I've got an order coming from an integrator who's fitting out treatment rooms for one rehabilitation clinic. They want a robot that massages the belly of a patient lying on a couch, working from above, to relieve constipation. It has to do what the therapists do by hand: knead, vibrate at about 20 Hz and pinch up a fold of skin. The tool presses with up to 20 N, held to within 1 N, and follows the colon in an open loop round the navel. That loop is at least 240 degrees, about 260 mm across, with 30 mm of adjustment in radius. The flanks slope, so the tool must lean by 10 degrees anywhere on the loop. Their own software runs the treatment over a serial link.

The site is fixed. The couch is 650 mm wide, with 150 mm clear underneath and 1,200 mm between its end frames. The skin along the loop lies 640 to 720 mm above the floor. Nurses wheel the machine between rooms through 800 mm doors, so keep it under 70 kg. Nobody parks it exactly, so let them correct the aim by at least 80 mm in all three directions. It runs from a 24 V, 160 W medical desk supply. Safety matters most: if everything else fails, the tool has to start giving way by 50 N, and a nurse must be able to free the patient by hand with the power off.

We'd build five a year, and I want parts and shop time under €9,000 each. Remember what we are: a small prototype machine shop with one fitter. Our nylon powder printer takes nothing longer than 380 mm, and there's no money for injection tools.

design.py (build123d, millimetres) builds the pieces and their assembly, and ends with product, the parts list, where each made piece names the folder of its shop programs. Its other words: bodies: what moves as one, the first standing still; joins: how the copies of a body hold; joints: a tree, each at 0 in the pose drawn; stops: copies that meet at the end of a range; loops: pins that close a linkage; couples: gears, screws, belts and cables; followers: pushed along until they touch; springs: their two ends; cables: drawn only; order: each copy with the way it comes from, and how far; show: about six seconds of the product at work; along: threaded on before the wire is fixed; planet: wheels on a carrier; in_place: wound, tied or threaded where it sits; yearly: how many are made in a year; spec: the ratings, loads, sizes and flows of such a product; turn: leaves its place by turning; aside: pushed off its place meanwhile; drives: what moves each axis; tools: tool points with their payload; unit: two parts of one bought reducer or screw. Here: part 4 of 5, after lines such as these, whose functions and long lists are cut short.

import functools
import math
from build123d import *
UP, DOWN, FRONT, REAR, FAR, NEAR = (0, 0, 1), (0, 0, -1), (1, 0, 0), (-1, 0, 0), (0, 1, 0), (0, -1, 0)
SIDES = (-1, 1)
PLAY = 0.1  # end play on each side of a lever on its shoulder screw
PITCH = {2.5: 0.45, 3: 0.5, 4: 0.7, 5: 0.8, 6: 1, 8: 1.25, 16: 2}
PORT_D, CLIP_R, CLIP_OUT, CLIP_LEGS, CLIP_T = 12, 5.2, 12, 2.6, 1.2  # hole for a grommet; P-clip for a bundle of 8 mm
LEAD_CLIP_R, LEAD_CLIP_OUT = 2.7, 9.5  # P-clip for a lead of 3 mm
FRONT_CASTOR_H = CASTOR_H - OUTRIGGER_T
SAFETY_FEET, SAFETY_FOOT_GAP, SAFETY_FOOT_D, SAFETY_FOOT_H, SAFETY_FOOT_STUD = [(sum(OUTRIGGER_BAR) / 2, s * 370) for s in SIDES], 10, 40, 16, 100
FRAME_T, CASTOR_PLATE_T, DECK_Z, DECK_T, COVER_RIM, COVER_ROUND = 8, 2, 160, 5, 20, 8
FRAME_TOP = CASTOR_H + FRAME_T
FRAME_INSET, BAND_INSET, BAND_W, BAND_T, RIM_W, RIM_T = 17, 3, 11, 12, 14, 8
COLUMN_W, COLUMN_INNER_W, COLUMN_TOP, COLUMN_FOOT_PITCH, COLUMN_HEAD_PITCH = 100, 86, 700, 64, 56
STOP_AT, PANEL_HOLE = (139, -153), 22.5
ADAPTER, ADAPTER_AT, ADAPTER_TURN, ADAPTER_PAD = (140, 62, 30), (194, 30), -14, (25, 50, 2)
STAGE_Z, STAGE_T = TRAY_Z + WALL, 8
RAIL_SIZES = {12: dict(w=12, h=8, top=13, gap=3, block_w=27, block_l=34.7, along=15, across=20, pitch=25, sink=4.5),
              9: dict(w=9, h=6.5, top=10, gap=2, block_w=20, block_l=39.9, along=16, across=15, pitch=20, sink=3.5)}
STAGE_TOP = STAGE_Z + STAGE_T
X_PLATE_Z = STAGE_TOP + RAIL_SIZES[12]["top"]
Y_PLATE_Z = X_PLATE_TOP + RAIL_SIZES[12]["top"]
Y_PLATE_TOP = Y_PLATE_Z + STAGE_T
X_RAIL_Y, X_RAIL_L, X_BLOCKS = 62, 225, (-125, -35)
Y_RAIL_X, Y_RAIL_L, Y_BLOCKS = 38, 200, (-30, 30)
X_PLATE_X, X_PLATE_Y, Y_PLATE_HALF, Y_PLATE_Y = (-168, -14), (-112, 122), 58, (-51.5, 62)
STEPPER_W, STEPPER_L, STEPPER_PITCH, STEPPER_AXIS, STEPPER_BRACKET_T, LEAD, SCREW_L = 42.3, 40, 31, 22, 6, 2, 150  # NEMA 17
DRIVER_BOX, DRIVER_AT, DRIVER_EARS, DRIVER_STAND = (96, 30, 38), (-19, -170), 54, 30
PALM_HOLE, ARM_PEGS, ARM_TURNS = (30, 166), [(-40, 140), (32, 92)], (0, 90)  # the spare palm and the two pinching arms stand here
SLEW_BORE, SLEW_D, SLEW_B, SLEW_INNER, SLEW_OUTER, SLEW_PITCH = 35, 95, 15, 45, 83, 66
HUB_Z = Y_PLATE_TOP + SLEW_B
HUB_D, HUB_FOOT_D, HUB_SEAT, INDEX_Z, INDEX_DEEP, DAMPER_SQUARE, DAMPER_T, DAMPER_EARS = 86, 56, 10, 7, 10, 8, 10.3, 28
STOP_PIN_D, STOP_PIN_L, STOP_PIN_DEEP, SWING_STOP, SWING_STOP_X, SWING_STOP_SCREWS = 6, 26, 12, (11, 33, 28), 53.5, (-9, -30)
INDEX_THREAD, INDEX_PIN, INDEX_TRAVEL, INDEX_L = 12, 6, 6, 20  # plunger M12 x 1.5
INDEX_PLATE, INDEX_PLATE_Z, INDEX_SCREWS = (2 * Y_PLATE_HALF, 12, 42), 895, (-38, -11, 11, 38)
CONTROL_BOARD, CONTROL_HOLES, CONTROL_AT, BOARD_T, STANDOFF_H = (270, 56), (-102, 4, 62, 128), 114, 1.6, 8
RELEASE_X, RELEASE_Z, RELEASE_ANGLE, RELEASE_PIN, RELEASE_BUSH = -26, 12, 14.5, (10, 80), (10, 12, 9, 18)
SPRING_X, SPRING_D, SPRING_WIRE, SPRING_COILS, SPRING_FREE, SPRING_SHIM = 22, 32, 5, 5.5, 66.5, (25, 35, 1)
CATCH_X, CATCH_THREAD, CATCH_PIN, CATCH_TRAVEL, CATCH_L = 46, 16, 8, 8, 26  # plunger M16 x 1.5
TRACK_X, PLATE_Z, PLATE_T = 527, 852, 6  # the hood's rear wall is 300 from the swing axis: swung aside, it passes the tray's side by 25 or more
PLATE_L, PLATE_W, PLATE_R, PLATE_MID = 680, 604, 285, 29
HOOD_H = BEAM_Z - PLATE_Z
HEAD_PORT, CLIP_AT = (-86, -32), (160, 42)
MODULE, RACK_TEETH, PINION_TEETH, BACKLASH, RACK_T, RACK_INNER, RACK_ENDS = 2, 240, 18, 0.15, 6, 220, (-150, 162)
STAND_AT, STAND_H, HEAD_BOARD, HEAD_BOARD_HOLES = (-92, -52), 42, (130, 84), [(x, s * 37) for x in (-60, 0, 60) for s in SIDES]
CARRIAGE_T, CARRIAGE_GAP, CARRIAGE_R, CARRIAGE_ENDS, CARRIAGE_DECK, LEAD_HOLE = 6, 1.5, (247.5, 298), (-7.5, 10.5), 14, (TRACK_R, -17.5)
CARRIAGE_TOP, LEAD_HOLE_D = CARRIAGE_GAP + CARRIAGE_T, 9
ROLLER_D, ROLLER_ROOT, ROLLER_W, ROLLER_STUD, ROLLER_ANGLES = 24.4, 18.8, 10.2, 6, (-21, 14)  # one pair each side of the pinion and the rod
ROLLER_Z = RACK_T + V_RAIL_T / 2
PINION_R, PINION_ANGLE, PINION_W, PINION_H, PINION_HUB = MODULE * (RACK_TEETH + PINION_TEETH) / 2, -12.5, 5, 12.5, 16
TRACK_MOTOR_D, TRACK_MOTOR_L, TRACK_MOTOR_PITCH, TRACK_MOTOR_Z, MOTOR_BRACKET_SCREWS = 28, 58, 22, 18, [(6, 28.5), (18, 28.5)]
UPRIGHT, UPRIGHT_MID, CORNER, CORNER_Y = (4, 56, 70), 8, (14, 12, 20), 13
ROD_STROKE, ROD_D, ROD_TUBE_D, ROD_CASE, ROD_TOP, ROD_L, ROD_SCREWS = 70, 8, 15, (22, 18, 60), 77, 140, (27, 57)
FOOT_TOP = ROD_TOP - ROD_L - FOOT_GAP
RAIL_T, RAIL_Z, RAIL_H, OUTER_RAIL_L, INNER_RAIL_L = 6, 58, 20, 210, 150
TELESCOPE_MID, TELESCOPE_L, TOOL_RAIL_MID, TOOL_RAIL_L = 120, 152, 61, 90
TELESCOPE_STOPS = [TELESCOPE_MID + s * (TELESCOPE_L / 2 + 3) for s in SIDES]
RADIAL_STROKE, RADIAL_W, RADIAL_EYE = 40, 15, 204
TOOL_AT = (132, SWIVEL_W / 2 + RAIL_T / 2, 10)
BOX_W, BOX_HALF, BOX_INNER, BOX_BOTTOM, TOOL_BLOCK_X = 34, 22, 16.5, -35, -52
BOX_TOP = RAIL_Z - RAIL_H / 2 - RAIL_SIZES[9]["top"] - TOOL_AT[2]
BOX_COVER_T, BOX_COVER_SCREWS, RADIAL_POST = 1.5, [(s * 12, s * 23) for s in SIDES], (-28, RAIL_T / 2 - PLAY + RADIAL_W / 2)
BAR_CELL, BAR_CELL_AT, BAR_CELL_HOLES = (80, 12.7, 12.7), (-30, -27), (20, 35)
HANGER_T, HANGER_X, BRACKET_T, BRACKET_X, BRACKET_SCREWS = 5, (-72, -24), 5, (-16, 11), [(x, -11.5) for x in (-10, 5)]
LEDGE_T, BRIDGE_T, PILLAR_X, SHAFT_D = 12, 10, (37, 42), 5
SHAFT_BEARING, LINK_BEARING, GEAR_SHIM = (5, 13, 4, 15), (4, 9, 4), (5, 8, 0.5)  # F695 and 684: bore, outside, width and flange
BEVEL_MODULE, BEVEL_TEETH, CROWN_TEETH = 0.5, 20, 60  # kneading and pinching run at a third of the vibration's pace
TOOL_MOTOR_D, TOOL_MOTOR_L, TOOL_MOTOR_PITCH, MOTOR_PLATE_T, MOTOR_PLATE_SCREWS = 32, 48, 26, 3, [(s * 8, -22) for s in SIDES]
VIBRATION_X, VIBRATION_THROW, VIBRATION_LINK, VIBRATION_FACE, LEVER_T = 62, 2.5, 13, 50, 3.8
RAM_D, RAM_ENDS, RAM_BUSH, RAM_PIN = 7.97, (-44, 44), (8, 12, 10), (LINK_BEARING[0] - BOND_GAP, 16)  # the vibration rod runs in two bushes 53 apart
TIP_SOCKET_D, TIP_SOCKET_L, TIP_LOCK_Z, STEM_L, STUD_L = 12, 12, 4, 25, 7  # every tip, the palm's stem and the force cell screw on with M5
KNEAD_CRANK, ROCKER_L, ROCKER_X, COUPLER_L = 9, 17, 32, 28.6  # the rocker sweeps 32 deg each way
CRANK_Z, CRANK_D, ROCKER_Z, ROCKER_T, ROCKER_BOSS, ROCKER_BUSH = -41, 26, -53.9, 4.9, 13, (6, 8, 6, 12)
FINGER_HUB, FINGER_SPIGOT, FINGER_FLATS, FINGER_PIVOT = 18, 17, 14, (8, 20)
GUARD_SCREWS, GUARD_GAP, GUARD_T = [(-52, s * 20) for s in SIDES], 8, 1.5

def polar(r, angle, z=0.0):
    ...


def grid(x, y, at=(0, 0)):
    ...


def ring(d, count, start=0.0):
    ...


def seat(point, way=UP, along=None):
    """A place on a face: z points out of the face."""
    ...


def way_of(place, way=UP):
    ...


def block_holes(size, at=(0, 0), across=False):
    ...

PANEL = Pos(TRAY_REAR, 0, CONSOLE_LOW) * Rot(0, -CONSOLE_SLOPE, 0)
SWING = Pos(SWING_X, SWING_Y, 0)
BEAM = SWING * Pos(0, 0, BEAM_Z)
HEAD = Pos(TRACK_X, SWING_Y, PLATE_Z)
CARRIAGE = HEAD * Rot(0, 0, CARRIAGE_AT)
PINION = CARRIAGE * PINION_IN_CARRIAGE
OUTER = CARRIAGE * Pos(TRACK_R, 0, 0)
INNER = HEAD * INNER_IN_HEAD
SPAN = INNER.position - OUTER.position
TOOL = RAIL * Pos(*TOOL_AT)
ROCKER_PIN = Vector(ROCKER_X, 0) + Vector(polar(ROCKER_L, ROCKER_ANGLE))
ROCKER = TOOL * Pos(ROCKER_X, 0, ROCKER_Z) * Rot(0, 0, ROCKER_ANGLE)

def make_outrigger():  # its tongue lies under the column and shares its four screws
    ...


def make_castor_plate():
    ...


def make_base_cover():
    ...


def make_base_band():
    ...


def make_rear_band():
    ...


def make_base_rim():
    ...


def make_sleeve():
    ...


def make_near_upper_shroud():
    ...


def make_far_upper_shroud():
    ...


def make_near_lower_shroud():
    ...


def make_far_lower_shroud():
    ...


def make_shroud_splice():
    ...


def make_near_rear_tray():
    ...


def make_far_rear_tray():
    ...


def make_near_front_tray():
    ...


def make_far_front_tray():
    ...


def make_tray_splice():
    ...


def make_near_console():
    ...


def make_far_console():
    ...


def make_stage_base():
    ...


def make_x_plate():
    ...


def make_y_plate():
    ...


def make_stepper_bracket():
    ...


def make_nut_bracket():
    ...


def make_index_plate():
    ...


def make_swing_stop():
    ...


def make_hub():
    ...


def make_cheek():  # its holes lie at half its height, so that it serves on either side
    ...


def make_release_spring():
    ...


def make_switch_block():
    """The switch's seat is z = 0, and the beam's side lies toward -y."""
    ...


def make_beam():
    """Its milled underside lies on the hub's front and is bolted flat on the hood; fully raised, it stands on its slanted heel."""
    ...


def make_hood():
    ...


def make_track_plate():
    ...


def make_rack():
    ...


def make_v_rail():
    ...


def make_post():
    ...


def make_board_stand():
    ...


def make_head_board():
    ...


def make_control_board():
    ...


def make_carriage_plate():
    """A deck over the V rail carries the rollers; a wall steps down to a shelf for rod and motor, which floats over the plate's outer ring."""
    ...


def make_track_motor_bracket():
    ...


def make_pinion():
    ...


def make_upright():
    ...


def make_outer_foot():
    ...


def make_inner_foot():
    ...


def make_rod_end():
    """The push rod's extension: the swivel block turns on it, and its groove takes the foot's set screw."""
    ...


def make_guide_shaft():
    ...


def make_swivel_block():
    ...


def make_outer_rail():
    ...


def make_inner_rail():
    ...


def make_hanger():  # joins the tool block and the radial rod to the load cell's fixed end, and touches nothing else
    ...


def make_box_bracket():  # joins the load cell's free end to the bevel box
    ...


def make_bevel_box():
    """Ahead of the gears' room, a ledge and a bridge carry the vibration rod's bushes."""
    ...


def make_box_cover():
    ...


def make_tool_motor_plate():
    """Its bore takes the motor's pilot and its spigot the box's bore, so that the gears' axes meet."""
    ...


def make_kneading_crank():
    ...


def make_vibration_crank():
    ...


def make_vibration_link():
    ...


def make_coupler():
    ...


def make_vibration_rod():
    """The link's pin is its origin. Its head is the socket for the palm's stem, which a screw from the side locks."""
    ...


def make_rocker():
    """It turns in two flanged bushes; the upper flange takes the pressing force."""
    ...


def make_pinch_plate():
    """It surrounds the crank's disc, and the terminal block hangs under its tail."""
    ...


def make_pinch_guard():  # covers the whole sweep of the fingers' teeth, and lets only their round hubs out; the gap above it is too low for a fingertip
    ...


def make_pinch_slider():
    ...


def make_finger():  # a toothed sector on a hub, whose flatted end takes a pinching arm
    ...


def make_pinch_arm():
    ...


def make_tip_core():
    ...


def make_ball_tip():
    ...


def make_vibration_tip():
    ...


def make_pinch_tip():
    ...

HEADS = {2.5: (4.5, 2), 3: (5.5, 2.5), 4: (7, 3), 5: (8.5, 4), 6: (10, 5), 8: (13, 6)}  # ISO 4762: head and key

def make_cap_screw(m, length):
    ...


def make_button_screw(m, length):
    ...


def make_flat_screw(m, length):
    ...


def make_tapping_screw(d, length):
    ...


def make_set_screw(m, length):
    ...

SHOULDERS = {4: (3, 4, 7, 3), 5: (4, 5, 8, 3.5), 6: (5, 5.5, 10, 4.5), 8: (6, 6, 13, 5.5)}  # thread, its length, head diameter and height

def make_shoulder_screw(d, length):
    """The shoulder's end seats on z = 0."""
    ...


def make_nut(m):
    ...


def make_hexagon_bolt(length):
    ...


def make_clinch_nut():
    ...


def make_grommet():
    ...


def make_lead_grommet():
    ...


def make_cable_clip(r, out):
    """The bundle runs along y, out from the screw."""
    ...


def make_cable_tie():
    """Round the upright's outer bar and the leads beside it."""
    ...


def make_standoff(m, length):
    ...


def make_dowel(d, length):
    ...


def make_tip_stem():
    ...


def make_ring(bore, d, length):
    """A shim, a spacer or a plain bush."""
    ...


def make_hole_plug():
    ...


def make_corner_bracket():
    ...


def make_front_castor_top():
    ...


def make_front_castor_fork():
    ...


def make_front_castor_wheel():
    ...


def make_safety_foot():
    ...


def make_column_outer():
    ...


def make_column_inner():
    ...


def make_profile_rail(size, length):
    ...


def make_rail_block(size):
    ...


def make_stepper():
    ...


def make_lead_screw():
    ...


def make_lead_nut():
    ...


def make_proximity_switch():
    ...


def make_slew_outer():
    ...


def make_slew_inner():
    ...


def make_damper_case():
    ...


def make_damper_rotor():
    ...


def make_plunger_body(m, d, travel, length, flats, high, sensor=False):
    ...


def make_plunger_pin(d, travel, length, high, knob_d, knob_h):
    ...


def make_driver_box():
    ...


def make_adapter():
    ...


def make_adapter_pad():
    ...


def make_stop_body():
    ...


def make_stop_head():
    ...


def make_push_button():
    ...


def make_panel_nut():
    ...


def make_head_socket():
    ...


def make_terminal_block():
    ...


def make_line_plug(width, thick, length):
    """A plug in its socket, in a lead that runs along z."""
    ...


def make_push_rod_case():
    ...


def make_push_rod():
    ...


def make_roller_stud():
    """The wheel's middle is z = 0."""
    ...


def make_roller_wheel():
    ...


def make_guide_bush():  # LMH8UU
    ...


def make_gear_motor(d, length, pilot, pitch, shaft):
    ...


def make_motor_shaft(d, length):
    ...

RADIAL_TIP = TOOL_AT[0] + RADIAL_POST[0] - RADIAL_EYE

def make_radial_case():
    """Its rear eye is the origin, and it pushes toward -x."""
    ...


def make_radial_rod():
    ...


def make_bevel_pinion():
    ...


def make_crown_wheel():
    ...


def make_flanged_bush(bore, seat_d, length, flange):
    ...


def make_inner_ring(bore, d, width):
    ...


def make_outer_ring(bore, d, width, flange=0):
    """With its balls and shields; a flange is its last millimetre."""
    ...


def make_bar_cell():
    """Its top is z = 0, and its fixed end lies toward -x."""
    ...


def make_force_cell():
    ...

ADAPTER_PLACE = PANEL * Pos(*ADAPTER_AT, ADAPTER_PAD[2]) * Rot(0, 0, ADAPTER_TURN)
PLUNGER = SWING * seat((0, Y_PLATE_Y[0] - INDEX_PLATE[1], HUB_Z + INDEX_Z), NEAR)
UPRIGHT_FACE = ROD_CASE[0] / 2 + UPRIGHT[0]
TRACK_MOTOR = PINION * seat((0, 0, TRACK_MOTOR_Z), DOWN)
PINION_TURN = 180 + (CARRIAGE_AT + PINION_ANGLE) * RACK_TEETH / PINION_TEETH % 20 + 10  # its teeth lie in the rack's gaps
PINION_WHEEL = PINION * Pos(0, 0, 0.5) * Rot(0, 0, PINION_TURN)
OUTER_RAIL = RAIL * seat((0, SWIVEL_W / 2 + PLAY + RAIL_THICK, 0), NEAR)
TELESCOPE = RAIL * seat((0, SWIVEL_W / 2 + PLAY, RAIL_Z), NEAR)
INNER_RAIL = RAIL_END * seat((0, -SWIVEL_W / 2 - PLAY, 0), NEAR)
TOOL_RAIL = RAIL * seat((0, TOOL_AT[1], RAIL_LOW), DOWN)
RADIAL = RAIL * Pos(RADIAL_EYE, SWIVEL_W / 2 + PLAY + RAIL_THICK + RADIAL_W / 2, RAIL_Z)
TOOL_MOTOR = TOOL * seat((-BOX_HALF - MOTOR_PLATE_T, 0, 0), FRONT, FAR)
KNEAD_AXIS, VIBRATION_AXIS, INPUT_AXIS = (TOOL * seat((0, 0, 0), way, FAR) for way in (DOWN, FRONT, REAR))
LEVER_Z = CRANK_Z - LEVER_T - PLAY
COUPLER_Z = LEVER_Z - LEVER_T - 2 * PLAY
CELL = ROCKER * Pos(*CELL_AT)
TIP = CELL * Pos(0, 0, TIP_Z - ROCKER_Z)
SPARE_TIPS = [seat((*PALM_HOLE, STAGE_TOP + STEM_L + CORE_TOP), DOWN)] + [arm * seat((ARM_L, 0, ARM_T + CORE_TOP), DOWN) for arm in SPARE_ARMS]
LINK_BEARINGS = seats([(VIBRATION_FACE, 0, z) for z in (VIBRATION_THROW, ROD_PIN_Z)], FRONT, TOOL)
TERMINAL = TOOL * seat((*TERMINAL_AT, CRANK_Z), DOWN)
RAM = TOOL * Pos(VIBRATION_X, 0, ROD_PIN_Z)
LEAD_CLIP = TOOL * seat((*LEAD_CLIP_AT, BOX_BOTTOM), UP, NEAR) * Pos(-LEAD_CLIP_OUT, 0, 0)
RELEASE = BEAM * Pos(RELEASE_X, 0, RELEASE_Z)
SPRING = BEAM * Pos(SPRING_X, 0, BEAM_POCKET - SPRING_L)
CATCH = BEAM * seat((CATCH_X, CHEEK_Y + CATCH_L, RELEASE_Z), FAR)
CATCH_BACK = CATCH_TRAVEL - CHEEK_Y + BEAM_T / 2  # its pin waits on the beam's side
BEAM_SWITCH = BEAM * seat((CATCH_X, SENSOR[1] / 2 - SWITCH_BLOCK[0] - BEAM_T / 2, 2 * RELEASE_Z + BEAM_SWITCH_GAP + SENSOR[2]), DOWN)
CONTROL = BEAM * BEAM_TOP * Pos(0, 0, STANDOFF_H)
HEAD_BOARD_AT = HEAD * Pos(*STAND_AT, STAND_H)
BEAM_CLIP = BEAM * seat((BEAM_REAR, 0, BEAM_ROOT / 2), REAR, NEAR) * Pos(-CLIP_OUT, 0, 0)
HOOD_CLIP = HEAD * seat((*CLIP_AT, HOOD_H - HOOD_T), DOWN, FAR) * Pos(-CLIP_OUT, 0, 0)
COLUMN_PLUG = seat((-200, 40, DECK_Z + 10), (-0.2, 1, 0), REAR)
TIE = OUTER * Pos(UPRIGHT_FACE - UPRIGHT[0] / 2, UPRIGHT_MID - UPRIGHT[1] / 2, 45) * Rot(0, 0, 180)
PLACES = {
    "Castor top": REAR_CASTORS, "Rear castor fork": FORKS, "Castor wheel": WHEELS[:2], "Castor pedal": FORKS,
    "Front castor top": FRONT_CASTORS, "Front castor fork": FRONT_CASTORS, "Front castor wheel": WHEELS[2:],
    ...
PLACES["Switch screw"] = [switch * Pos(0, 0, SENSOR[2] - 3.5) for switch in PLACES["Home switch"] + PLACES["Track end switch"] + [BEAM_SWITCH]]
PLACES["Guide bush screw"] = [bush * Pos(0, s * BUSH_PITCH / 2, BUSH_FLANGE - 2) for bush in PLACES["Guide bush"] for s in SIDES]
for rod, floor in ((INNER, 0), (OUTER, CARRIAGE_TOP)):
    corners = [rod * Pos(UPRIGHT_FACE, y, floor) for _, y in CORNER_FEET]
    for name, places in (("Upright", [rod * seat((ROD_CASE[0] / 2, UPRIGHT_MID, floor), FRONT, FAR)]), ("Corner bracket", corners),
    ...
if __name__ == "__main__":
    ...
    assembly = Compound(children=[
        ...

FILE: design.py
        *[place * make_castor_plate() for place in PLACES["Castor plate"]],  # Castor plate
        *[place * make_hexagon_bolt(20) for place in PLACES["Rear castor bolt"]],  # Rear castor bolt
        *[place * make_nut(8) for place in PLACES["Castor nut"]],  # Castor nut
        Pos(0, 0, FRONT_CASTOR_H) * make_outrigger(),  # Outrigger-1
        *[place * make_cap_screw(8, 30) for place in PLACES["Outrigger screw"]],  # Outrigger screw
        *[place * make_safety_foot() for place in PLACES["Safety foot"]],  # Safety foot
        *[place * make_nut(16) for place in PLACES["Safety foot nut"]],  # Safety foot nut

        *[place * make_front_castor_top() for place in PLACES["Front castor top"]],  # Front castor top
        *[place * make_front_castor_fork() for place in PLACES["Front castor fork"]],  # Front castor fork
        *[place * make_front_castor_wheel() for place in PLACES["Front castor wheel"]],  # Front castor wheel
        *[place * make_cap_screw(6, 12) for place in PLACES["Front castor bolt"]],  # Front castor bolt
        Pos(0, 0, FRAME_TOP) * make_column_outer(),  # Column outer tube-1
        Pos(0, 0, FRAME_TOP) * make_column_inner(),  # Column inner tube-1
        *[place * make_cap_screw(8, 55) for place in PLACES["Column foot screw"]],  # Column foot screw
        Pos(0, 0, FRAME_TOP) * make_base_cover(),  # Base cover-1
        *[place * make_tapping_screw(4.2, 19) for place in PLACES["Cover screw"]],  # Cover screw
        *[place * make_cap_screw(5, 16) for place in PLACES["Deck screw"]],  # Deck screw
        *[place * make_hole_plug() for place in PLACES["Hole plug"]],  # Hole plug
        *[place * make_base_band() for place in PLACES["Base band"]],  # Base band
        Pos(0, 0, FRAME_TOP - BAND_T) * make_rear_band(),  # Rear band-1
        Pos(0, 0, FRAME_TOP - BAND_T - RIM_T) * make_base_rim(),  # Base rim-1
        *[place * make_tapping_screw(4.2, 32) for place in PLACES["Rim screw"]],  # Rim screw
        *[place * make_ring(4.3, 8, BAND_T) for place in PLACES["Rim spacer"]],  # Rim spacer
        Pos(0, 0, DECK_Z) * make_sleeve(),  # Sleeve-1
        *[place * make_tapping_screw(4.2, 19) for place in PLACES["Sleeve screw"]],  # Sleeve screw
        COLUMN_PLUG * make_line_plug(14, 12, 50),  # Column plug-1
        Location() * make_near_lower_shroud(),  # Near lower shroud-1
        Location() * make_far_lower_shroud(),  # Far lower shroud-1
        Location() * make_near_upper_shroud(),  # Near upper shroud-1
        Location() * make_far_upper_shroud(),  # Far upper shroud-1
        *[place * make_shroud_splice() for place in PLACES["Shroud splice"]],  # Shroud splice
        *[place * make_flat_screw(3, 6) for place in PLACES["Splice screw"]],  # Splice screw
        *[place * make_grommet() for place in PLACES["Grommet"]],  # Grommet
        Location() * make_near_rear_tray(),  # Near rear tray-1
        Location() * make_far_rear_tray(),  # Far rear tray-1
        Location() * make_near_front_tray(),  # Near front tray-1
        Location() * make_far_front_tray(),  # Far front tray-1
        *[place * make_tray_splice() for place in PLACES["Tray splice"]],  # Tray splice
        Pos(0, 0, STAGE_Z) * make_stage_base(),  # Stage base-1
        *[place * make_flat_screw(8, 35) for place in PLACES["Column head screw"]],  # Column head screw
        *[place * make_tapping_screw(4.2, 25) for place in PLACES["Shroud screw"]],  # Shroud screw
        *[place * make_button_screw(4, 10) for place in PLACES["Tray screw"]],  # Tray screw
        Location() * make_near_console(),  # Near console-1
        Location() * make_far_console(),  # Far console-1
        *[place * make_tapping_screw(4.2, 25) for place in PLACES["Console screw"]],  # Console screw
        *[place * make_push_button() for place in PLACES["Jog button"]],  # Jog button
        PANEL * Pos(*STOP_AT, 0) * make_stop_body(),  # Emergency stop body-1
        PANEL * Pos(*STOP_AT, 0) * make_stop_head(),  # Emergency stop head-1
        *[place * make_panel_nut() for place in PLACES["Panel nut"]],  # Panel nut
        ADAPTER_PLACE * make_adapter(),  # Mains adapter-1
        ADAPTER_PLACE * Pos(0, 0, -ADAPTER_PAD[2]) * make_adapter_pad(),  # Adapter pad-1
        *[place * make_standoff(4, DRIVER_STAND) for place in PLACES["Driver standoff"]],  # Driver standoff
        Pos(*DRIVER_AT, STAGE_TOP + DRIVER_STAND) * make_driver_box(),  # Motor driver box-1
        *[place * make_button_screw(4, 8) for place in PLACES["Driver screw"]],  # Driver screw
        *[place * make_profile_rail(12, X_RAIL_L) for place in PLACES["X rail"]],  # X rail
        *[place * make_rail_block(12) for place in PLACES["X block"]],  # X block
        *[place * make_cap_screw(3, 10) for place in PLACES["X rail screw"]],  # X rail screw
        Pos(0, 0, X_PLATE_Z) * make_x_plate(),  # X plate-1
        *[place * make_cap_screw(3, 6) for place in PLACES["X block screw"]],  # X block screw
        *[place * make_profile_rail(12, Y_RAIL_L) for place in PLACES["Y rail"]],  # Y rail
        *[place * make_rail_block(12) for place in PLACES["Y block"]],  # Y block
        *[place * make_cap_screw(3, 10) for place in PLACES["Y rail screw"]],  # Y rail screw
        SWING * Pos(0, 0, Y_PLATE_Z) * make_y_plate(),  # Y plate-1
        *[place * make_cap_screw(3, 6) for place in PLACES["Y block screw"]],  # Y block screw
        *[place * make_cap_screw(5, 6) for place in PLACES["Stage stop screw"]],  # Stage stop screw
        *[place * make_stepper_bracket() for place in PLACES["Stepper bracket"]],  # Stepper bracket
        *[place * make_flat_screw(3, 14) for place in PLACES["Stepper bracket screw"]],  # Stepper bracket screw
        *[place * make_stepper() for place in PLACES["Stepper motor"]],  # Stepper motor
        *[place * make_lead_screw() for place in PLACES["Lead screw"]],  # Lead screw
        *[place * make_lead_nut() for place in PLACES["Lead nut"]],  # Lead nut
        *[place * make_flat_screw(3, 10) for place in PLACES["Stepper screw"]],  # Stepper screw
        *[place * make_nut_bracket() for place in PLACES["Nut bracket"]],  # Nut bracket
        *[place * make_cap_screw(3, 16) for place in PLACES["Nut bracket screw"]],  # Nut bracket screw
        *[place * make_cap_screw(3, 10) for place in PLACES["Lead nut screw"]],  # Lead nut screw
        *[place * make_proximity_switch() for place in PLACES["Home switch"]],  # Home switch
        *[place * make_proximity_switch() for place in PLACES["Track end switch"]],  # Track end switch
        *[place * make_cap_screw(3, 12) for place in PLACES["Switch screw"]],  # Switch screw
        SWING * Pos(0, 0, Y_PLATE_TOP) * make_slew_outer(),  # Slew bearing outer ring-1
        SWING * Pos(0, 0, Y_PLATE_TOP) * make_slew_inner(),  # Slew bearing inner ring-1
        *[place * make_cap_screw(4, 18) for place in PLACES["Slew outer screw"]],  # Slew outer screw
        SWING * Pos(0, 0, Y_PLATE_Z) * make_damper_case(),  # Damper case-1
        SWING * Pos(0, 0, Y_PLATE_Z) * make_damper_rotor(),  # Damper rotor-1
        *[place * make_button_screw(3, 8) for place in PLACES["Damper screw"]],  # Damper screw
        SWING * Pos(0, 0, HUB_Z) * make_hub(),  # Hub-1
        *[place * make_cap_screw(4, 20) for place in PLACES["Hub screw"]],  # Hub screw
        *[place * make_swing_stop() for place in PLACES["Swing stop"]],  # Swing stop
        *[place * make_cap_screw(4, 35) for place in PLACES["Swing stop screw"]],  # Swing stop screw
        SWING * seat((0, HUB_D / 2 - STOP_PIN_DEEP, HUB_Z + INDEX_Z), FAR) * make_dowel(STOP_PIN_D, STOP_PIN_L),  # Hub stop pin-1
        SWING * seat((0, Y_PLATE_Y[0], INDEX_PLATE_Z), NEAR) * make_index_plate(),  # Index plate-1
        *[place * make_flat_screw(4, 20) for place in PLACES["Index plate screw"]],  # Index plate screw
        PLUNGER * make_plunger_body(INDEX_THREAD, INDEX_PIN, INDEX_TRAVEL, INDEX_L, 14, 7, sensor=True),  # Index plunger body-1
        PLUNGER * make_plunger_pin(INDEX_PIN, INDEX_TRAVEL, INDEX_L, 7, 25, 24),  # Index plunger pin-1
        BEAM * make_beam(),  # Beam-1
        *[place * make_cheek() for place in PLACES["Cheek"]],  # Cheek
        *[place * make_cap_screw(6, 40) for place in PLACES["Cheek bolt"]],  # Cheek bolt
        *[place * make_set_screw(4, 6) for place in PLACES["Cheek set screw"]],  # Cheek set screw
        *[place * make_flanged_bush(*RELEASE_BUSH) for place in PLACES["Release bush"]],  # Release bush
        RELEASE * seat((0, -RELEASE_PIN[1] / 2, 0), FAR) * make_dowel(*RELEASE_PIN),  # Release pin-1
        SPRING * make_release_spring(),  # Release spring-1
        SPRING * Pos(0, 0, -SPRING_SHIM[2]) * make_ring(*SPRING_SHIM),  # Spring shim-1
        CATCH * make_plunger_body(CATCH_THREAD, CATCH_PIN, CATCH_TRAVEL, CATCH_L, 19, 8),  # Catch plunger body-1
        CATCH * Pos(0, 0, CATCH_BACK) * make_plunger_pin(CATCH_PIN, CATCH_TRAVEL, CATCH_L, 8, 31, 29),  # Catch plunger pin-1
        BEAM_SWITCH * make_switch_block(),  # Switch block-1
        BEAM_SWITCH * make_proximity_switch(),  # Beam switch-1
        *[place * make_cap_screw(3, 16) for place in PLACES["Switch block screw"]],  # Switch block screw
        *[place * make_cable_clip(CLIP_R, CLIP_OUT) for place in PLACES["Cable clip"]],  # Cable clip
        *[place * make_button_screw(4, 10) for place in PLACES["Clip screw"]],  # Clip screw
        HOOD_CLIP * Pos(CLIP_OUT, 0, CLIP_LEGS) * make_nut(4),  # Clip nut-1
        *[place * make_standoff(3, STANDOFF_H) for place in PLACES["Board standoff"]],  # Board standoff
        CONTROL * make_control_board(),  # Control board-1
        *[place * make_button_screw(3, 6) for place in PLACES["Control board screw"]],  # Control board screw
        HEAD * Pos(PLATE_MID, 0, 0) * make_hood(),  # Hood-1
        *[place * make_button_screw(5, 10) for place in PLACES["Hood screw"]],  # Hood screw
        HEAD * Pos(*HEAD_PORT, HOOD_H) * make_head_socket(),  # Head socket-1
        HEAD * make_track_plate(),  # Track plate-1
        *[place * make_clinch_nut() for place in PLACES["Clinch nut"]],  # Clinch nut
        *[place * make_button_screw(4, 12) for place in PLACES["Hood foot screw"]],  # Hood foot screw
        HEAD * make_rack(),  # Rack-1
        HEAD * Pos(0, 0, RACK_T) * make_v_rail(),  # V rail-1
        *[place * make_flat_screw(4, 16) for place in PLACES["Rack screw"]],  # Rack screw
        *[place * make_cap_screw(5, 6) for place in PLACES["Track stop screw"]],  # Track stop screw
        *[place * make_post() for place in PLACES["Post"]],  # Post
        *[place * make_button_screw(4, 14) for place in PLACES["Post foot screw"]],  # Post foot screw
        *[place * make_button_screw(4, 10) for place in PLACES["Post top screw"]],  # Post top screw
        HEAD * Pos(*STAND_AT, 0) * make_board_stand(),  # Board stand-1
        *[place * make_tapping_screw(2.9, 16) for place in PLACES["Stand screw"]],  # Stand screw
        HEAD_BOARD_AT * make_head_board(),  # Head board-1
        *[place * make_tapping_screw(2.9, 9.5) for place in PLACES["Head board screw"]],  # Head board screw
        *[place * make_line_plug(14, 8, 22) for place in PLACES["Switch plug"]],  # Switch plug
        CARRIAGE * make_carriage_plate(),  # Carriage plate-1
        *[place * make_roller_stud() for place in PLACES["Roller stud"]],  # Roller stud
        *[place * make_roller_wheel() for place in PLACES["Roller wheel"]],  # Roller wheel
        *[place * make_roller_stud() for place in PLACES["Eccentric roller stud"]],  # Eccentric roller stud
        *[place * make_roller_wheel() for place in PLACES["Eccentric roller wheel"]],  # Eccentric roller wheel
        *[place * make_nut(6) for place in PLACES["Roller nut"]],  # Roller nut
        PINION * Pos(0, 0, CARRIAGE_TOP) * make_track_motor_bracket(),  # Track motor bracket-1
        *[place * make_cap_screw(3, 16) for place in PLACES["Motor bracket screw"]],  # Motor bracket screw
        TRACK_MOTOR * make_gear_motor(TRACK_MOTOR_D, TRACK_MOTOR_L, 10, TRACK_MOTOR_PITCH, 6),  # Track motor-1
        TRACK_MOTOR * Rot(0, 0, -PINION_TURN) * make_motor_shaft(6, TRACK_MOTOR_Z - 1),  # Track motor shaft-1
        *[place * make_flat_screw(3, 8) for place in PLACES["Track motor screw"]],  # Track motor screw
        PINION_WHEEL * make_pinion(),  # Pinion-1
        PINION_WHEEL * seat((7.5, 0, (PINION_W + PINION_H) / 2), FRONT) * make_set_screw(3, 5),  # Pinion set screw-1
        *[place * make_upright() for place in PLACES["Upright"]],  # Upright
        TIE * make_cable_tie(),  # Cable tie-1
        *[place * make_lead_grommet() for place in PLACES["Lead grommet"]],  # Lead grommet
        *[place * make_corner_bracket() for place in PLACES["Corner bracket"]],  # Corner bracket
        *[place * make_button_screw(3, 8) for place in PLACES["Corner foot screw"]],  # Corner foot screw
        *[place * make_button_screw(3, 6) for place in PLACES["Corner screw"]],  # Corner screw
        *[place * make_push_rod_case() for place in PLACES["Push rod case"]],  # Push rod case
        *[place * make_push_rod() for place in PLACES["Push rod"]],  # Push rod
        *[place * make_flat_screw(3, 8) for place in PLACES["Push rod screw"]],  # Push rod screw
        *[place * make_guide_bush() for place in PLACES["Guide bush"]],  # Guide bush
        *[place * make_cap_screw(3, 8) for place in PLACES["Guide bush screw"]],  # Guide bush screw
        *[place * make_guide_shaft() for place in PLACES["Guide shaft"]],  # Guide shaft
        *[place * make_cap_screw(4, 16) for place in PLACES["Guide screw"]],  # Guide screw
        INNER * Pos(0, 0, FOOT_TOP) * make_inner_foot(),  # Inner foot-1
        OUTER * Pos(0, 0, FOOT_TOP) * make_outer_foot(),  # Outer foot-1
        *[place * make_swivel_block() for place in PLACES["Swivel block"]],  # Swivel block
        *[place * make_rod_end() for place in PLACES["Rod end"]],  # Rod end
        *[place * make_set_screw(4, 6) for place in PLACES["Foot set screw"]],  # Foot set screw
        *[place * make_button_screw(4, 8) for place in PLACES["Foot bar screw"]],  # Foot bar screw
        *[place * make_shoulder_screw(5, RAIL_T) for place in PLACES["Tilt screw"]],  # Tilt screw
        OUTER_RAIL * make_outer_rail(),  # Outer rail-1
        INNER_RAIL * make_inner_rail(),  # Inner rail-1
        TELESCOPE * Pos(TELESCOPE_MID, 0, 0) * make_profile_rail(9, TELESCOPE_L),  # Telescope profile rail-1
        TELESCOPE * Pos(SPAN.length - INNER_RAIL_L, 0, 0) * make_rail_block(9),  # Telescope block-1
        *[place * make_cap_screw(3, 8) for place in PLACES["Telescope rail screw"]],  # Telescope rail screw
        *[place * make_cap_screw(3, 5) for place in PLACES["Telescope stop screw"]],  # Telescope stop screw
        *[place * make_cap_screw(3, 16) for place in PLACES["Inner rail screw"]],  # Inner rail screw
        TOOL_RAIL * Pos(TOOL_RAIL_MID, 0, 0) * make_profile_rail(9, TOOL_RAIL_L),  # Tool profile rail-1
        TOOL_RAIL * Pos(TOOL_AT[0] + TOOL_BLOCK_X, 0, 0) * make_rail_block(9),  # Tool block-1
        *[place * make_cap_screw(3, 8) for place in PLACES["Tool rail screw"]],  # Tool rail screw
        RADIAL * make_radial_case(),  # Radial rod case-1
        RADIAL * make_radial_rod(),  # Radial rod-1
        RADIAL * seat((0, 6.5 - RADIAL_W / 2, 0), FAR) * make_cap_screw(3, 12),  # Radial case screw-1
        TOOL * Pos(*RADIAL_POST, BOX_TOP) * make_standoff(3, 16),  # Radial standoff-1
        RADIAL * Pos(RADIAL_TIP, 0, 2) * make_button_screw(3, 12),  # Radial eye screw-1
        TOOL * make_bevel_box(),  # Bevel box-1
        TOOL * Pos(0, 0, BOX_TOP - HANGER_T) * make_hanger(),  # Hanger-1
        *[place * make_cap_screw(3, 8) for place in PLACES["Tool block screw"]],  # Tool block screw
        TOOL * Pos(*BAR_CELL_AT, BOX_TOP - HANGER_T) * make_bar_cell(),  # Bar cell-1
        *[place * make_flat_screw(5, 16) for place in PLACES["Hanger screw"]],  # Hanger screw
        TOOL * Pos(0, 0, BOX_TOP) * make_box_bracket(),  # Box bracket-1
        *[place * make_flat_screw(4, 20) for place in PLACES["Bar cell screw"]],  # Bar cell screw
        *[place * make_flat_screw(4, 12) for place in PLACES["Box bracket screw"]],  # Box bracket screw
        *[place * make_box_cover() for place in PLACES["Box cover"]],  # Box cover
        *[place * make_button_screw(3, 6) for place in PLACES["Box cover screw"]],  # Box cover screw
        *[place * make_outer_ring(*SHAFT_BEARING) for place in PLACES["Shaft bearing outer ring"]],  # Shaft bearing outer ring
        *[place * make_inner_ring(*SHAFT_BEARING[:3]) for place in PLACES["Shaft bearing inner ring"]],  # Shaft bearing inner ring
        *[place * make_ring(*GEAR_SHIM) for place in PLACES["Gear shim"]],  # Gear shim
        TOOL_MOTOR * make_tool_motor_plate(),  # Tool motor plate-1
        TOOL_MOTOR * make_gear_motor(TOOL_MOTOR_D, TOOL_MOTOR_L, 12, TOOL_MOTOR_PITCH, SHAFT_D),  # Tool motor-1
        TOOL_MOTOR * make_motor_shaft(SHAFT_D, 12),  # Tool motor shaft-1
        *[place * make_flat_screw(3, 8) for place in PLACES["Tool motor screw"]],  # Tool motor screw
        *[place * make_cap_screw(3, 8) for place in PLACES["Motor plate screw"]],  # Motor plate screw
        *[place * make_bevel_pinion() for place in PLACES["Bevel pinion"]],  # Bevel pinion
        KNEAD_AXIS * make_crown_wheel(),  # Crown wheel-1
        *[place * make_set_screw(3, 4) for place in PLACES["Gear set screw"]],  # Gear set screw
        KNEAD_AXIS * make_kneading_crank(),  # Kneading crank-1
        VIBRATION_AXIS * make_vibration_crank(),  # Vibration crank-1
        *[place * make_ring(*RAM_BUSH) for place in PLACES["Vibration bush"]],  # Vibration bush
        RAM * make_vibration_rod(),  # Vibration rod-1
        LINK_BEARINGS[1] * make_dowel(*RAM_PIN),  # Vibration pin-1
        RAM * seat((0, TIP_SOCKET_D / 2, RAM_ENDS[0] + TIP_LOCK_Z), FAR) * make_cap_screw(3, 4),  # Socket screw-1
        TOOL * seat((VIBRATION_FACE + PLAY, 0, VIBRATION_THROW), FRONT, DOWN) * make_vibration_link(),  # Vibration link-1
        *[place * make_outer_ring(*LINK_BEARING) for place in PLACES["Link bearing outer ring"]],  # Link bearing outer ring
        *[place * make_inner_ring(*LINK_BEARING) for place in PLACES["Link bearing inner ring"]],  # Link bearing inner ring
        *[place * make_shoulder_screw(4, 4) for place in PLACES["Link screw"]],  # Link screw
        TOOL * Pos(0, 0, CRANK_Z) * make_pinch_plate(),  # Pinch plate-1
        *[place * make_flat_screw(3, 12) for place in PLACES["Pinch plate screw"]],  # Pinch plate screw
        TOOL * Pos(0, 0, LEVER_Z) * make_pinch_slider(),  # Pinch slider-1
        *[place * make_finger() for place in PLACES["Finger"]],  # Finger
        *[place * make_shoulder_screw(4, 4) for place in PLACES["Pinch screw"]],  # Pinch screw
        *[place * make_shoulder_screw(*FINGER_PIVOT) for place in PLACES["Finger screw"]],  # Finger screw
        *[place * make_standoff(3, GUARD_GAP) for place in PLACES["Guard standoff"]],  # Guard standoff
        TOOL * Pos(0, 0, CRANK_Z - GUARD_GAP - GUARD_T) * make_pinch_guard(),  # Pinch guard-1
        *[place * make_button_screw(3, 6) for place in PLACES["Guard screw"]],  # Guard screw
        TOOL * seat((0, KNEAD_CRANK, COUPLER_Z), UP, ROCKER_PIN - Vector(0, KNEAD_CRANK)) * make_coupler(),  # Coupler-1
        TOOL * seat((0, KNEAD_CRANK, CRANK_Z), DOWN) * make_shoulder_screw(4, 8),  # Crank screw-1
        ROCKER * make_rocker(),  # Rocker-1
        *[place * make_flanged_bush(*ROCKER_BUSH) for place in PLACES["Rocker bush"]],  # Rocker bush
        TOOL * seat((ROCKER_X, 0, BOX_BOTTOM), DOWN) * make_shoulder_screw(6, 20),  # Rocker screw-1
        TERMINAL * make_terminal_block(),  # Terminal block-1
        *[place * make_button_screw(3, 8) for place in PLACES["Terminal screw"]],  # Terminal screw
        LEAD_CLIP * make_cable_clip(LEAD_CLIP_R, LEAD_CLIP_OUT),  # Lead clip-1
        LEAD_CLIP * Pos(LEAD_CLIP_OUT, 0, CLIP_LEGS) * make_button_screw(4, 8),  # Lead clip screw-1
        CELL * make_force_cell(),  # Force cell-1
        *[place * make_tip_core() for place in PLACES["Tip core"]],  # Tip core
        TIP * make_ball_tip(),  # Ball tip-1
        Pos(*PALM_HOLE, STAGE_TOP) * make_tip_stem(),  # Tip stem-1
        SPARE_TIPS[0] * make_vibration_tip(),  # Vibration tip-1
        *[place * make_pinch_tip() for place in PLACES["Pinch tip"]],  # Pinch tip
        *[place * make_pinch_arm() for place in PLACES["Pinch arm"]],  # Pinch arm
        *[place * make_flat_screw(5, 12) for place in PLACES["Pinch tip screw"]],  # Pinch tip screw
        *[place * make_set_screw(4, 6) for place in PLACES["Arm set screw"]],  # Arm set screw
        *[place * make_cap_screw(8, 8) for place in PLACES["Arm peg"]],  # Arm peg
    ])


# ---------------------------------------------------------------- the product

WHITE, ALUMINIUM = "#e6e8e6 paint", "aluminium 6061-T6"
CASTOR = "swivel castor 100 x 32 rubber, plate 100 x 85 with four holes on 80 x 60, 70 kg, with a tread brake"
FRONT_CASTOR = "swivel castor 75 x 25 rubber, plate 60 x 60 with four holes on 48 x 48, 70 kg"

COLUMN = "lifting column actuator 24 V 60 W, 1000 N, 9 mm/s, stroke 100, self-locking, with Hall encoder and end switches"
STEPPER = "lead screw stepper motor 17 x 40, Tr8 x 2, 150 long, 0.42 N m, 1.7 A"
X_GUIDE, Y_GUIDE = (f"profile rail and carriages miniature 12, standard, {length} long, 2.84 kN" for length in (X_RAIL_L, Y_RAIL_L))
TELESCOPE_GUIDE, TOOL_GUIDE = (f"profile rail and carriage miniature 9, long, {length} long, 2.55 kN" for length in (TELESCOPE_L, TOOL_RAIL_L))
SLEW, DAMPER = "bolted crossed roller bearing 35 x 95 x 15, static 22.3 kN", "rotary disc damper 2 N m, 8 mm square drive"
INDEX, SWITCH = "index plunger M12x1.5, pin 6, travel 6, with rest position and position sensor 24 V", "inductive proximity switch 24 V, flat, NPN, 4 mm on all metals"
STOP_BUTTON = "emergency stop button 22 mm, 37 mm head, twist release, 2 NC"
ROLLER, ECCENTRIC_ROLLER = (f"V guide roller 24.4 x 10.2, acetal on two sealed ball bearings, {stud} stud M6" for stud in ("concentric", "eccentric"))
CATCH_PLUNGER = "index plunger M16x1.5, pin 8, travel 8, no rest position"
F695, B684 = "flanged miniature ball bearing F695-2Z, 5 x 13 x 4, 1.08 kN", "miniature ball bearing 684-2Z, 4 x 9 x 4, 0.64 kN"
PUSH_ROD = "miniature electric linear actuator 12 V 6 W, 60 N, 8 mm/s, stroke 70, self-locking, with potentiometer"
RADIAL_ROD = "miniature electric linear actuator 12 V 4 W, 60 N, 8 mm/s, stroke 40, self-locking, with potentiometer"
TRACK_GEAR_MOTOR = "planetary gear motor 28 mm, 12 V 5 W, 264:1, 20 rpm, 0.8 N m, with Hall encoder"
TOOL_GEAR_MOTOR = "planetary gear motor 32 mm, 24 V 20 W, 4:1, 1200 rpm, 0.1 N m, with Hall encoder"


def made(folder, material=ALUMINIUM, finish="aluminium"):
    return {"folder": folder, "material": material, "finish": finish}


def bought(name, finish, grams, material="steel", **more):
    return {"bought": name, "finish": finish, "material": material, "grams": grams, **more}


def thread(d, start, end, male=False, pitch=None):
    return {"male": male, "d": d, "pitch": pitch or PITCH[d], "from": list(start), "to": list(end)}


def shoulder(d, length):
    m, deep = SHOULDERS[d][:2]
    return bought(f"precision shoulder bolt, stainless, shoulder {d} by {length} long, thread M{m} with locking patch", "stainless steel", round(d * d * (length + 12) / 160, 1), threads=[thread(m, (0, 0, 0), (0, 0, -deep), True)])


def standoff(m, length):
    return bought(f"hexagon standoff M{m} x {length}, male-female, brass", "brass", round(m * m * length / 50, 1), "brass",
                  threads=[thread(m, (0, 0, 0), (0, 0, -5.5), True), thread(m, (0, 0, length), (0, 0, length - 6.5))])


def rail_block(name, size, grams):
    top = RAIL_SIZES[size]["top"]
    return bought(name, "ground steel", grams, "bearing steel", threads=[thread(3, (*p, top), (*p, top - 3.6)) for p in block_holes(size)])


def gear_motor(name, grams, pitch):
    return bought(name, "#7c807e", grams, threads=[thread(3, (0, s * pitch / 2, 0), (0, s * pitch / 2, -6)) for s in SIDES])


def bevel(teeth, grams, hub, screw):
    return bought(f"bevel gear module {BEVEL_MODULE}, {teeth} teeth, of a 1:3 set, bore 5, hardened steel", "blackened steel", grams, threads=[thread(3, (hub / 2, 0, screw), (SHAFT_D / 2, 0, screw))])


def roller_stud(name):
    top = CARRIAGE_DECK + CARRIAGE_T - ROLLER_Z
    return bought(name, "zinc steel", 11, threads=[thread(ROLLER_STUD, (0, 0, top - 1.5), (0, 0, top + 7), True)])


def copies(names):
    """'Post, Upright-2, Stepper screw-5:8' names all posts, one upright and four screws."""
    out = []
    for name in names.split(", "):
        piece, _, span = name.partition("-")
        first, last = (int(k) for k in (span.split(":") * 2)[:2]) if span else (1, len(PLACES.get(piece, [0])))
        out += [f"{piece}-{k}" for k in range(first, last + 1)]
    return out


def point(place, *p):
    return [round(v, 3) for v in (place * Pos(*p or (0, 0, 0))).position]


def joint(name, kind, on, moves, place, way=UP, span=None, **more):
    return {"name": name, "type": kind, "on": on, "moves": moves, "at": point(place), "axis": list(way_of(place, way)), **({"range": list(span)} if span else {}), **more}


def put(names, way=UP, travel=60, place=Location()):
    return {"put": [names] if names[0] == "@" else copies(names), "from": list(way_of(place, way)), "travel": travel}


def screw_in(names, travel=40):
    """Screws that stand parallel go in along their own axis."""
    piece, _, k = copies(names)[0].rpartition("-")
    return put(names, UP, travel, PLACES[piece][int(k) - 1])


def group(name, *steps):
    return {"group": name, "steps": list(steps)}


def cable(d, colour, *runs):
    """Runs are (body, place, point, ...). A point heads from the one before to the one after, unless three more numbers give its way."""
    stations = [(body, Vector(point(place, *p[:3])), p[3:] and Vector(way_of(place, p[3:]))) for body, place, *points in runs for p in points]
    ways = [way or stations[min(k + 1, len(stations) - 1)][1] - stations[max(k - 1, 0)][1] for k, (_, _, way) in enumerate(stations)]
    return {"d": d, "finish": f"{colour} rubber", "through": [[body, list(at), [round(v, 4) for v in way.normalized()]] for (body, at, _), way in zip(stations, ways)]}


def leaves(plugs, name, dx, dy):
    """Straight up out of its plug, and over to one side in a quarter turn."""
    x, y = plugs[name]
    return [(x, y, BOARD_T + 6, *UP), (x + dx, y + dy, BOARD_T + 6 + round(math.hypot(dx, dy)), dx, dy, 0)]


def enters(plugs, name, dx, dy):
    return [(*p[:3], *(-v for v in p[3:])) for p in leaves(plugs, name, dx, dy)[::-1]]


def up_the_beam(u, v):
    """From the console's room, up through the clip on the beam's rear end; u and v are the lead's place in the bundle."""
    return ("head", BEAM_CLIP, (u - 4, v - 22, CLIP_R + 22, 0.2, 0.15, -1), (u, -1, CLIP_R - v, *FAR), (u, 22, CLIP_R - v, *FAR))


def switch_plug(k, end):
    return ("head", PLACES["Switch plug"][k], (0, 0, end * 11, *UP))


def down_the_slot(k):
    """Through the tie on the outer upright, and through the carriage's hole over the middle of the track's slot; k is the lead's place in the bundle."""
    u, v, _ = polar(1.8, 120 * k)
    tie, hole = (UPRIGHT_FACE - UPRIGHT[0] / 2 + u, UPRIGHT_MID - UPRIGHT[1] / 2 - 5.4 + v), (u, LEAD_HOLE[1] + v)
    return [(-8, tie[1] + 2, 72 + u, *FRONT), (*tie, 50, *DOWN), (*tie, 42, *DOWN), (*hole, 12, *DOWN), (*hole, -PLATE_T, *DOWN)]


WORLD, BOX_END = Location(), DRIVER_AT[0] - DRIVER_BOX[0] / 2
RODS = ((1, "inner", INNER), (2, "outer", OUTER))
AT_WORK = {"swing": 0, "release": 0}  # the beam is over the bed, and lies on the hub
LEAD_LOOP = [(202, 1), (208, -14), (198, -36), (192, -60), (196, -78)]  # radius and angle
TELESCOPE_RANGE = [round(SPAN.length - INNER_RAIL_L - stop - s * (RAIL_SIZES[9]["block_l"] + HEADS[3][0]) / 2, 2) * -1 for stop, s in zip(TELESCOPE_STOPS, (1, -1))]

product = {
    "name": "Abdominal massage robot",
    "yearly": 5,
    "pieces": {
        "Base frame": made("base_frame", "mild steel S235", "grey paint"),
        "Castor top": bought(CASTOR, "zinc steel", 260),
        "Rear castor fork": bought(CASTOR, "zinc steel", 320),
        "Castor wheel": bought(CASTOR, "grey rubber", 190, "rubber"),
        "Castor pedal": bought(CASTOR, "chrome", 130),
        "Castor plate": made("castor_plate", "stainless steel 304", "stainless steel"),
        "Rear castor bolt": {"bought": "ISO4017 M8x20"},
        "Castor nut": {"bought": "ISO4032 M8"},
        "Outrigger": made("outrigger", "mild steel S235", "grey paint"),
        "Outrigger screw": {"bought": "ISO4762 M8x30"},
        "Safety foot": bought("levelling foot, fixed base M16 x 100, base 40, 300 kg", "zinc steel", 165, threads=[thread(16, (0, 0, SAFETY_FOOT_H), (0, 0, SAFETY_FOOT_H + SAFETY_FOOT_STUD), True)]),
        "Safety foot nut": {"bought": "ISO4032 M16"},
        "Front castor top": bought(FRONT_CASTOR, "zinc steel", 130),
        "Front castor fork": bought(FRONT_CASTOR, "zinc steel", 150),
        "Front castor wheel": bought(FRONT_CASTOR, "grey rubber", 90, "rubber"),
        "Front castor bolt": {"bought": "ISO4762 M6x12"},
        "Column outer tube": bought(COLUMN, "aluminium", 4400, "aluminium", threads=[thread(8, (*p, 0), (*p, 32)) for p in grid(COLUMN_FOOT_PITCH, COLUMN_FOOT_PITCH)]),
        "Column inner tube": bought(COLUMN, "aluminium", 2400, "aluminium", threads=[thread(8, (*p, STAGE_Z - FRAME_TOP), (*p, STAGE_Z - FRAME_TOP - 32)) for p in grid(COLUMN_HEAD_PITCH, COLUMN_HEAD_PITCH)]),
        "Column foot screw": {"bought": "ISO4762 M8x55"},
        "Base cover": made("base_cover", "ABS", WHITE),
        "Cover screw": {"bought": "TAPPING 4.2x19"},
        "Deck screw": {"bought": "ISO4762 M5x16"},
        "Hole plug": bought("ribbed hole plug 14 mm, TPE", "white plastic", 1, "TPE"),
        "Base band": made("base_band", "ABS", "#77777c plastic"),
        "Rear band": made("rear_band", "ABS", "#77777c plastic"),
        "Base rim": made("base_rim", "ABS", WHITE),
        "Rim screw": {"bought": "TAPPING 4.2x32"},
        "Rim spacer": bought("spacer sleeve 4.3 x 8 x 12, nylon", "white plastic", 0.5, "PA6"),
        "Column plug": bought("in-line plug and socket, 6 poles, 5 A, latching", "black plastic", 10, "PA6"),
        "Sleeve": made("sleeve", "PA12", WHITE),
        "Sleeve screw": {"bought": "TAPPING 4.2x19"},
        "Near lower shroud": made("near_lower_shroud", "PA12", WHITE),
        "Far lower shroud": made("far_lower_shroud", "PA12", WHITE),
        "Near upper shroud": made("near_upper_shroud", "PA12", WHITE),
        "Far upper shroud": made("far_upper_shroud", "PA12", WHITE),
        "Shroud splice": made("shroud_splice", "stainless steel 304", "stainless steel"),
        "Splice screw": {"bought": "ISO10642 M3x6"},
        "Grommet": bought("snap-in rubber grommet for a 12 mm hole, 12 x 8, 3 mm panel", "black rubber", 1, "rubber"),
        "Near rear tray": made("near_rear_tray", "PA12", WHITE),
        "Far rear tray": made("far_rear_tray", "PA12", WHITE),
        "Near front tray": made("near_front_tray", "PA12", WHITE),
        "Far front tray": made("far_front_tray", "PA12", WHITE),
        "Tray splice": made("tray_splice", "stainless steel 304", "stainless steel"),
        "Stage base": made("stage_base"),
        "Column head screw": {"bought": "ISO10642 M8x35"},
        "Shroud screw": {"bought": "TAPPING 4.2x25"},
        "Tray screw": {"bought": "ISO7380 M4x10"},
        "Near console": made("near_console", "PA12", WHITE),
        "Far console": made("far_console", "PA12", WHITE),
        "Console screw": {"bought": "TAPPING 4.2x25"},
        "Jog button": bought("ring-bezel metal push button for a 22 mm hole, momentary, 24 V 2 A", "stainless steel", 34, "stainless steel 304", threads=[thread(22, (0, 0, 0), (0, 0, -14), True, 1)]),
        "Emergency stop body": bought(STOP_BUTTON, "stainless steel", 45, "stainless steel 304", threads=[thread(22, (0, 0, 0), (0, 0, -14), True, 1)]),
        "Emergency stop head": bought(STOP_BUTTON, "#c0181e paint", 15, "aluminium"),
        "Panel nut": bought("panel nut M22 x 1", "nickel", 5, "brass", threads=[thread(22, (0, 0, 0), (0, 0, -3), pitch=1)]),
        "Mains adapter": bought("medical desk power supply 230 V to 24 V, 6.7 A, 160 W, double insulated", "black plastic", 450, "PC"),
        "Adapter pad": bought("self-adhesive hook-and-loop fastener 25 x 50, a pair", "black plastic", 2, "PA6"),
        "Driver standoff": standoff(4, DRIVER_STAND),
        "Motor driver box": bought("motor driver unit 24 V: two stepper channels 2 A, one DC channel 5 A, switch and Hall inputs, serial link", "#26262a plastic", 180, "aluminium"),
        "Driver screw": {"bought": "ISO7380 M4x8"},
        "X rail": bought(X_GUIDE, "ground steel", 146),
        "X block": rail_block(X_GUIDE, 12, 34),
        "X rail screw": {"bought": "ISO4762 M3x10"},
        "X plate": made("x_plate"),
        "X block screw": {"bought": "ISO4762 M3x6"},
        "Y rail": bought(Y_GUIDE, "ground steel", 130),
        "Y block": rail_block(Y_GUIDE, 12, 34),
        "Y rail screw": {"bought": "ISO4762 M3x10"},
        "Y plate": made("y_plate"),
        "Y block screw": {"bought": "ISO4762 M3x6"},
        "Stage stop screw": {"bought": "ISO4762 M5x6"},
        "Stepper bracket": made("stepper_bracket"),
        "Stepper bracket screw": {"bought": "ISO10642 M3x14"},
        "Stepper motor": bought(STEPPER, "black paint", 274, threads=[thread(3, (*p, 0), (*p, -4.6)) for p in grid(STEPPER_PITCH, STEPPER_PITCH)]),
        "Lead screw": bought(STEPPER, "steel", 51, "stainless steel 304", threads=[thread(8, (0, 0, 3), (0, 0, SCREW_L), True, LEAD)]),
        "Lead nut": bought(STEPPER, "brass", 14, "brass", threads=[thread(8, (0, 0, -11.5), (0, 0, 3.5), pitch=LEAD)]),
        "Stepper screw": {"bought": "ISO10642 M3x10"},
        "Nut bracket": made("nut_bracket"),
        "Nut bracket screw": {"bought": "ISO4762 M3x16"},
        "Lead nut screw": {"bought": "ISO4762 M3x10"},
        "Home switch": bought(SWITCH, "black plastic", 6, "PBT"),
        "Track end switch": bought(SWITCH, "black plastic", 6, "PBT"),
        "Switch screw": {"bought": "ISO4762 M3x12"},
        "Slew bearing outer ring": bought(SLEW, "ground steel", 390, "bearing steel"),
        "Slew bearing inner ring": bought(SLEW, "ground steel", 230, "bearing steel", threads=[thread(4, (*p[:2], SLEW_B), p) for p in ring(SLEW_INNER, 8, 22.5)]),
        "Slew outer screw": {"bought": "ISO4762 M4x18"},
        "Damper case": bought(DAMPER, "zinc steel", 40),
        "Damper rotor": bought(DAMPER, "black plastic", 10, "PA6"),
        "Damper screw": {"bought": "ISO7380 M3x8"},
        "Hub": made("hub", "aluminium 7075-T6", "aluminium"),
        "Hub screw": {"bought": "ISO4762 M4x20"},
        "Swing stop": made("swing_stop"),
        "Swing stop screw": {"bought": "ISO4762 M4x35"},
        "Hub stop pin": bought("hardened dowel pin ISO 8734, 6 m6 x 26", "ground steel", 5.7, "bearing steel"),
        "Index plate": made("index_plate"),
        "Index plate screw": {"bought": "ISO10642 M4x20", "finish": "blackened steel"},
        "Index plunger body": bought(INDEX, "blackened steel", 20, threads=[thread(INDEX_THREAD, (0, 0, -1), (0, 0, -INDEX_L), True, 1.5)]),
        "Index plunger pin": bought(INDEX, "black plastic", 16),
        "Beam": made("beam", "aluminium 7075-T6", "aluminium"),
        "Cheek": made("cheek", "aluminium 7075-T6", "aluminium"),
        "Cheek bolt": {"bought": "ISO4762 M6x40"},
        "Cheek set screw": {"bought": "ISO4026 M4x6"},
        "Release bush": bought("flanged composite bush 10 x 12 x 9, flange 18", "tin-plated steel", 3.4, "mild steel strip with sintered bronze and PTFE lining"),
        "Release pin": {"bought": "ISO2338 10x80"},
        "Release spring": made("release_spring", "spring steel", "blackened steel"),
        "Spring shim": bought("shim ring 25 x 35 x 1, steel, DIN 988", "steel", 3.7),
        "Catch plunger body": bought(CATCH_PLUNGER, "zinc steel", 38, threads=[thread(CATCH_THREAD, (0, 0, -1), (0, 0, -CATCH_L), True, 1.5)]),
        "Catch plunger pin": bought(CATCH_PLUNGER, "black plastic", 33),
        "Switch block": made("switch_block"),
        "Beam switch": bought(SWITCH, "black plastic", 6, "PBT"),
        "Switch block screw": {"bought": "ISO4762 M3x16"},
        "Cable clip": bought("nylon P-clip 8 mm, 10 wide, M4, black", "black plastic", 0.75, "PA6"),
        "Clip screw": {"bought": "ISO7380 M4x10"},
        "Clip nut": {"bought": "ISO4032 M4"},
        "Board standoff": standoff(3, STANDOFF_H),
        "Control board": made("control_board", "FR4", "green"),
        "Control board screw": {"bought": "ISO7380 M3x6"},
        "Hood": made("hood", "aluminium 5052-H32", "aluminium"),
        "Hood screw": {"bought": "ISO7380 M5x10"},
        "Head socket": bought("panel connector 8 pole, 7 A, push-in", "white plastic", 3, "PA6"),
        "Track plate": made("track_plate"),
        "Clinch nut": {"bought": "CLINCH M4"},
        "Hood foot screw": {"bought": "ISO7380 M4x12"},
        "Rack": made("rack"),
        "V rail": made("v_rail"),
        "Rack screw": {"bought": "ISO10642 M4x16"},
        "Track stop screw": {"bought": "ISO4762 M5x6"},
        "Post": made("post"),
        "Post foot screw": {"bought": "ISO7380 M4x14"},
        "Post top screw": {"bought": "ISO7380 M4x10"},
        "Board stand": made("board_stand", "PA12", "white plastic"),
        "Stand screw": {"bought": "TAPPING 2.9x16"},
        "Head board": made("head_board", "FR4", "green"),
        "Head board screw": {"bought": "TAPPING 2.9x9.5"},
        "Switch plug": bought("in-line plug and socket, 3 poles, 3 A, latching", "white plastic", 2, "PA6"),
        "Carriage plate": made("carriage_plate"),
        "Roller stud": roller_stud(ROLLER),
        "Roller wheel": bought(ROLLER, "black plastic", 8, "acetal (POM)"),
        "Eccentric roller stud": roller_stud(ECCENTRIC_ROLLER),
        "Eccentric roller wheel": bought(ECCENTRIC_ROLLER, "black plastic", 8, "acetal (POM)"),
        "Roller nut": {"bought": "ISO4032 M6"},
        "Track motor bracket": made("track_motor_bracket"),
        "Motor bracket screw": {"bought": "ISO4762 M3x16"},
        "Track motor": gear_motor(TRACK_GEAR_MOTOR, 170, TRACK_MOTOR_PITCH),
        "Track motor shaft": bought(TRACK_GEAR_MOTOR, "steel", 10),
        "Track motor screw": {"bought": "ISO10642 M3x8"},
        "Pinion": made("pinion", "steel C45", "blackened steel"),
        "Pinion set screw": {"bought": "ISO4026 M3x5"},
        "Upright": made("upright"),
        "Cable tie": bought("cable tie 2.5 x 100, nylon", "black plastic", 0.3, "PA6", flexible=True),
        "Lead grommet": bought("snap-in nylon cable grommet for a 9 mm hole, bore 7, 6 mm panel", "black plastic", 0.3, "PA6"),
        "Corner bracket": bought("die-cast corner bracket 20 x 14 x 12", "aluminium", 4, "aluminium"),
        "Corner foot screw": {"bought": "ISO7380 M3x8"},
        "Corner screw": {"bought": "ISO7380 M3x6"},
        "Push rod case": bought(PUSH_ROD, "aluminium", 95, "aluminium", threads=[thread(3, (ROD_CASE[0] / 2, 0, z), (ROD_CASE[0] / 2 - 4.6, 0, z)) for z in ROD_SCREWS]),
        "Push rod": bought(PUSH_ROD, "stainless steel", 25, "stainless steel 304", threads=[thread(5, (0, 0, 0), (0, 0, -5.5), True)]),
        "Push rod screw": {"bought": "ISO10642 M3x8"},
        "Guide bush": bought("flanged linear ball bush LMH8UU", "steel", 30, "bearing steel"),
        "Guide bush screw": {"bought": "ISO4762 M3x8"},
        "Guide shaft": made("guide_shaft", "hardened shaft steel", "ground steel"),
        "Guide screw": {"bought": "ISO4762 M4x16"},
        "Inner foot": made("inner_foot", ALUMINIUM, "dark grey"),
        "Outer foot": made("outer_foot"),
        "Swivel block": made("swivel_block", "brass C360", "nickel"),
        "Rod end": made("rod_end", "stainless steel 303", "stainless steel"),
        "Foot set screw": {"bought": "ISO4026 M4x6"},
        "Foot bar screw": {"bought": "ISO7380 M4x8"},
        "Tilt screw": shoulder(5, RAIL_T),
        "Outer rail": made("outer_rail"),
        "Inner rail": made("inner_rail"),
        "Telescope profile rail": bought(TELESCOPE_GUIDE, "ground steel", 58),
        "Telescope block": rail_block(TELESCOPE_GUIDE, 9, 26),
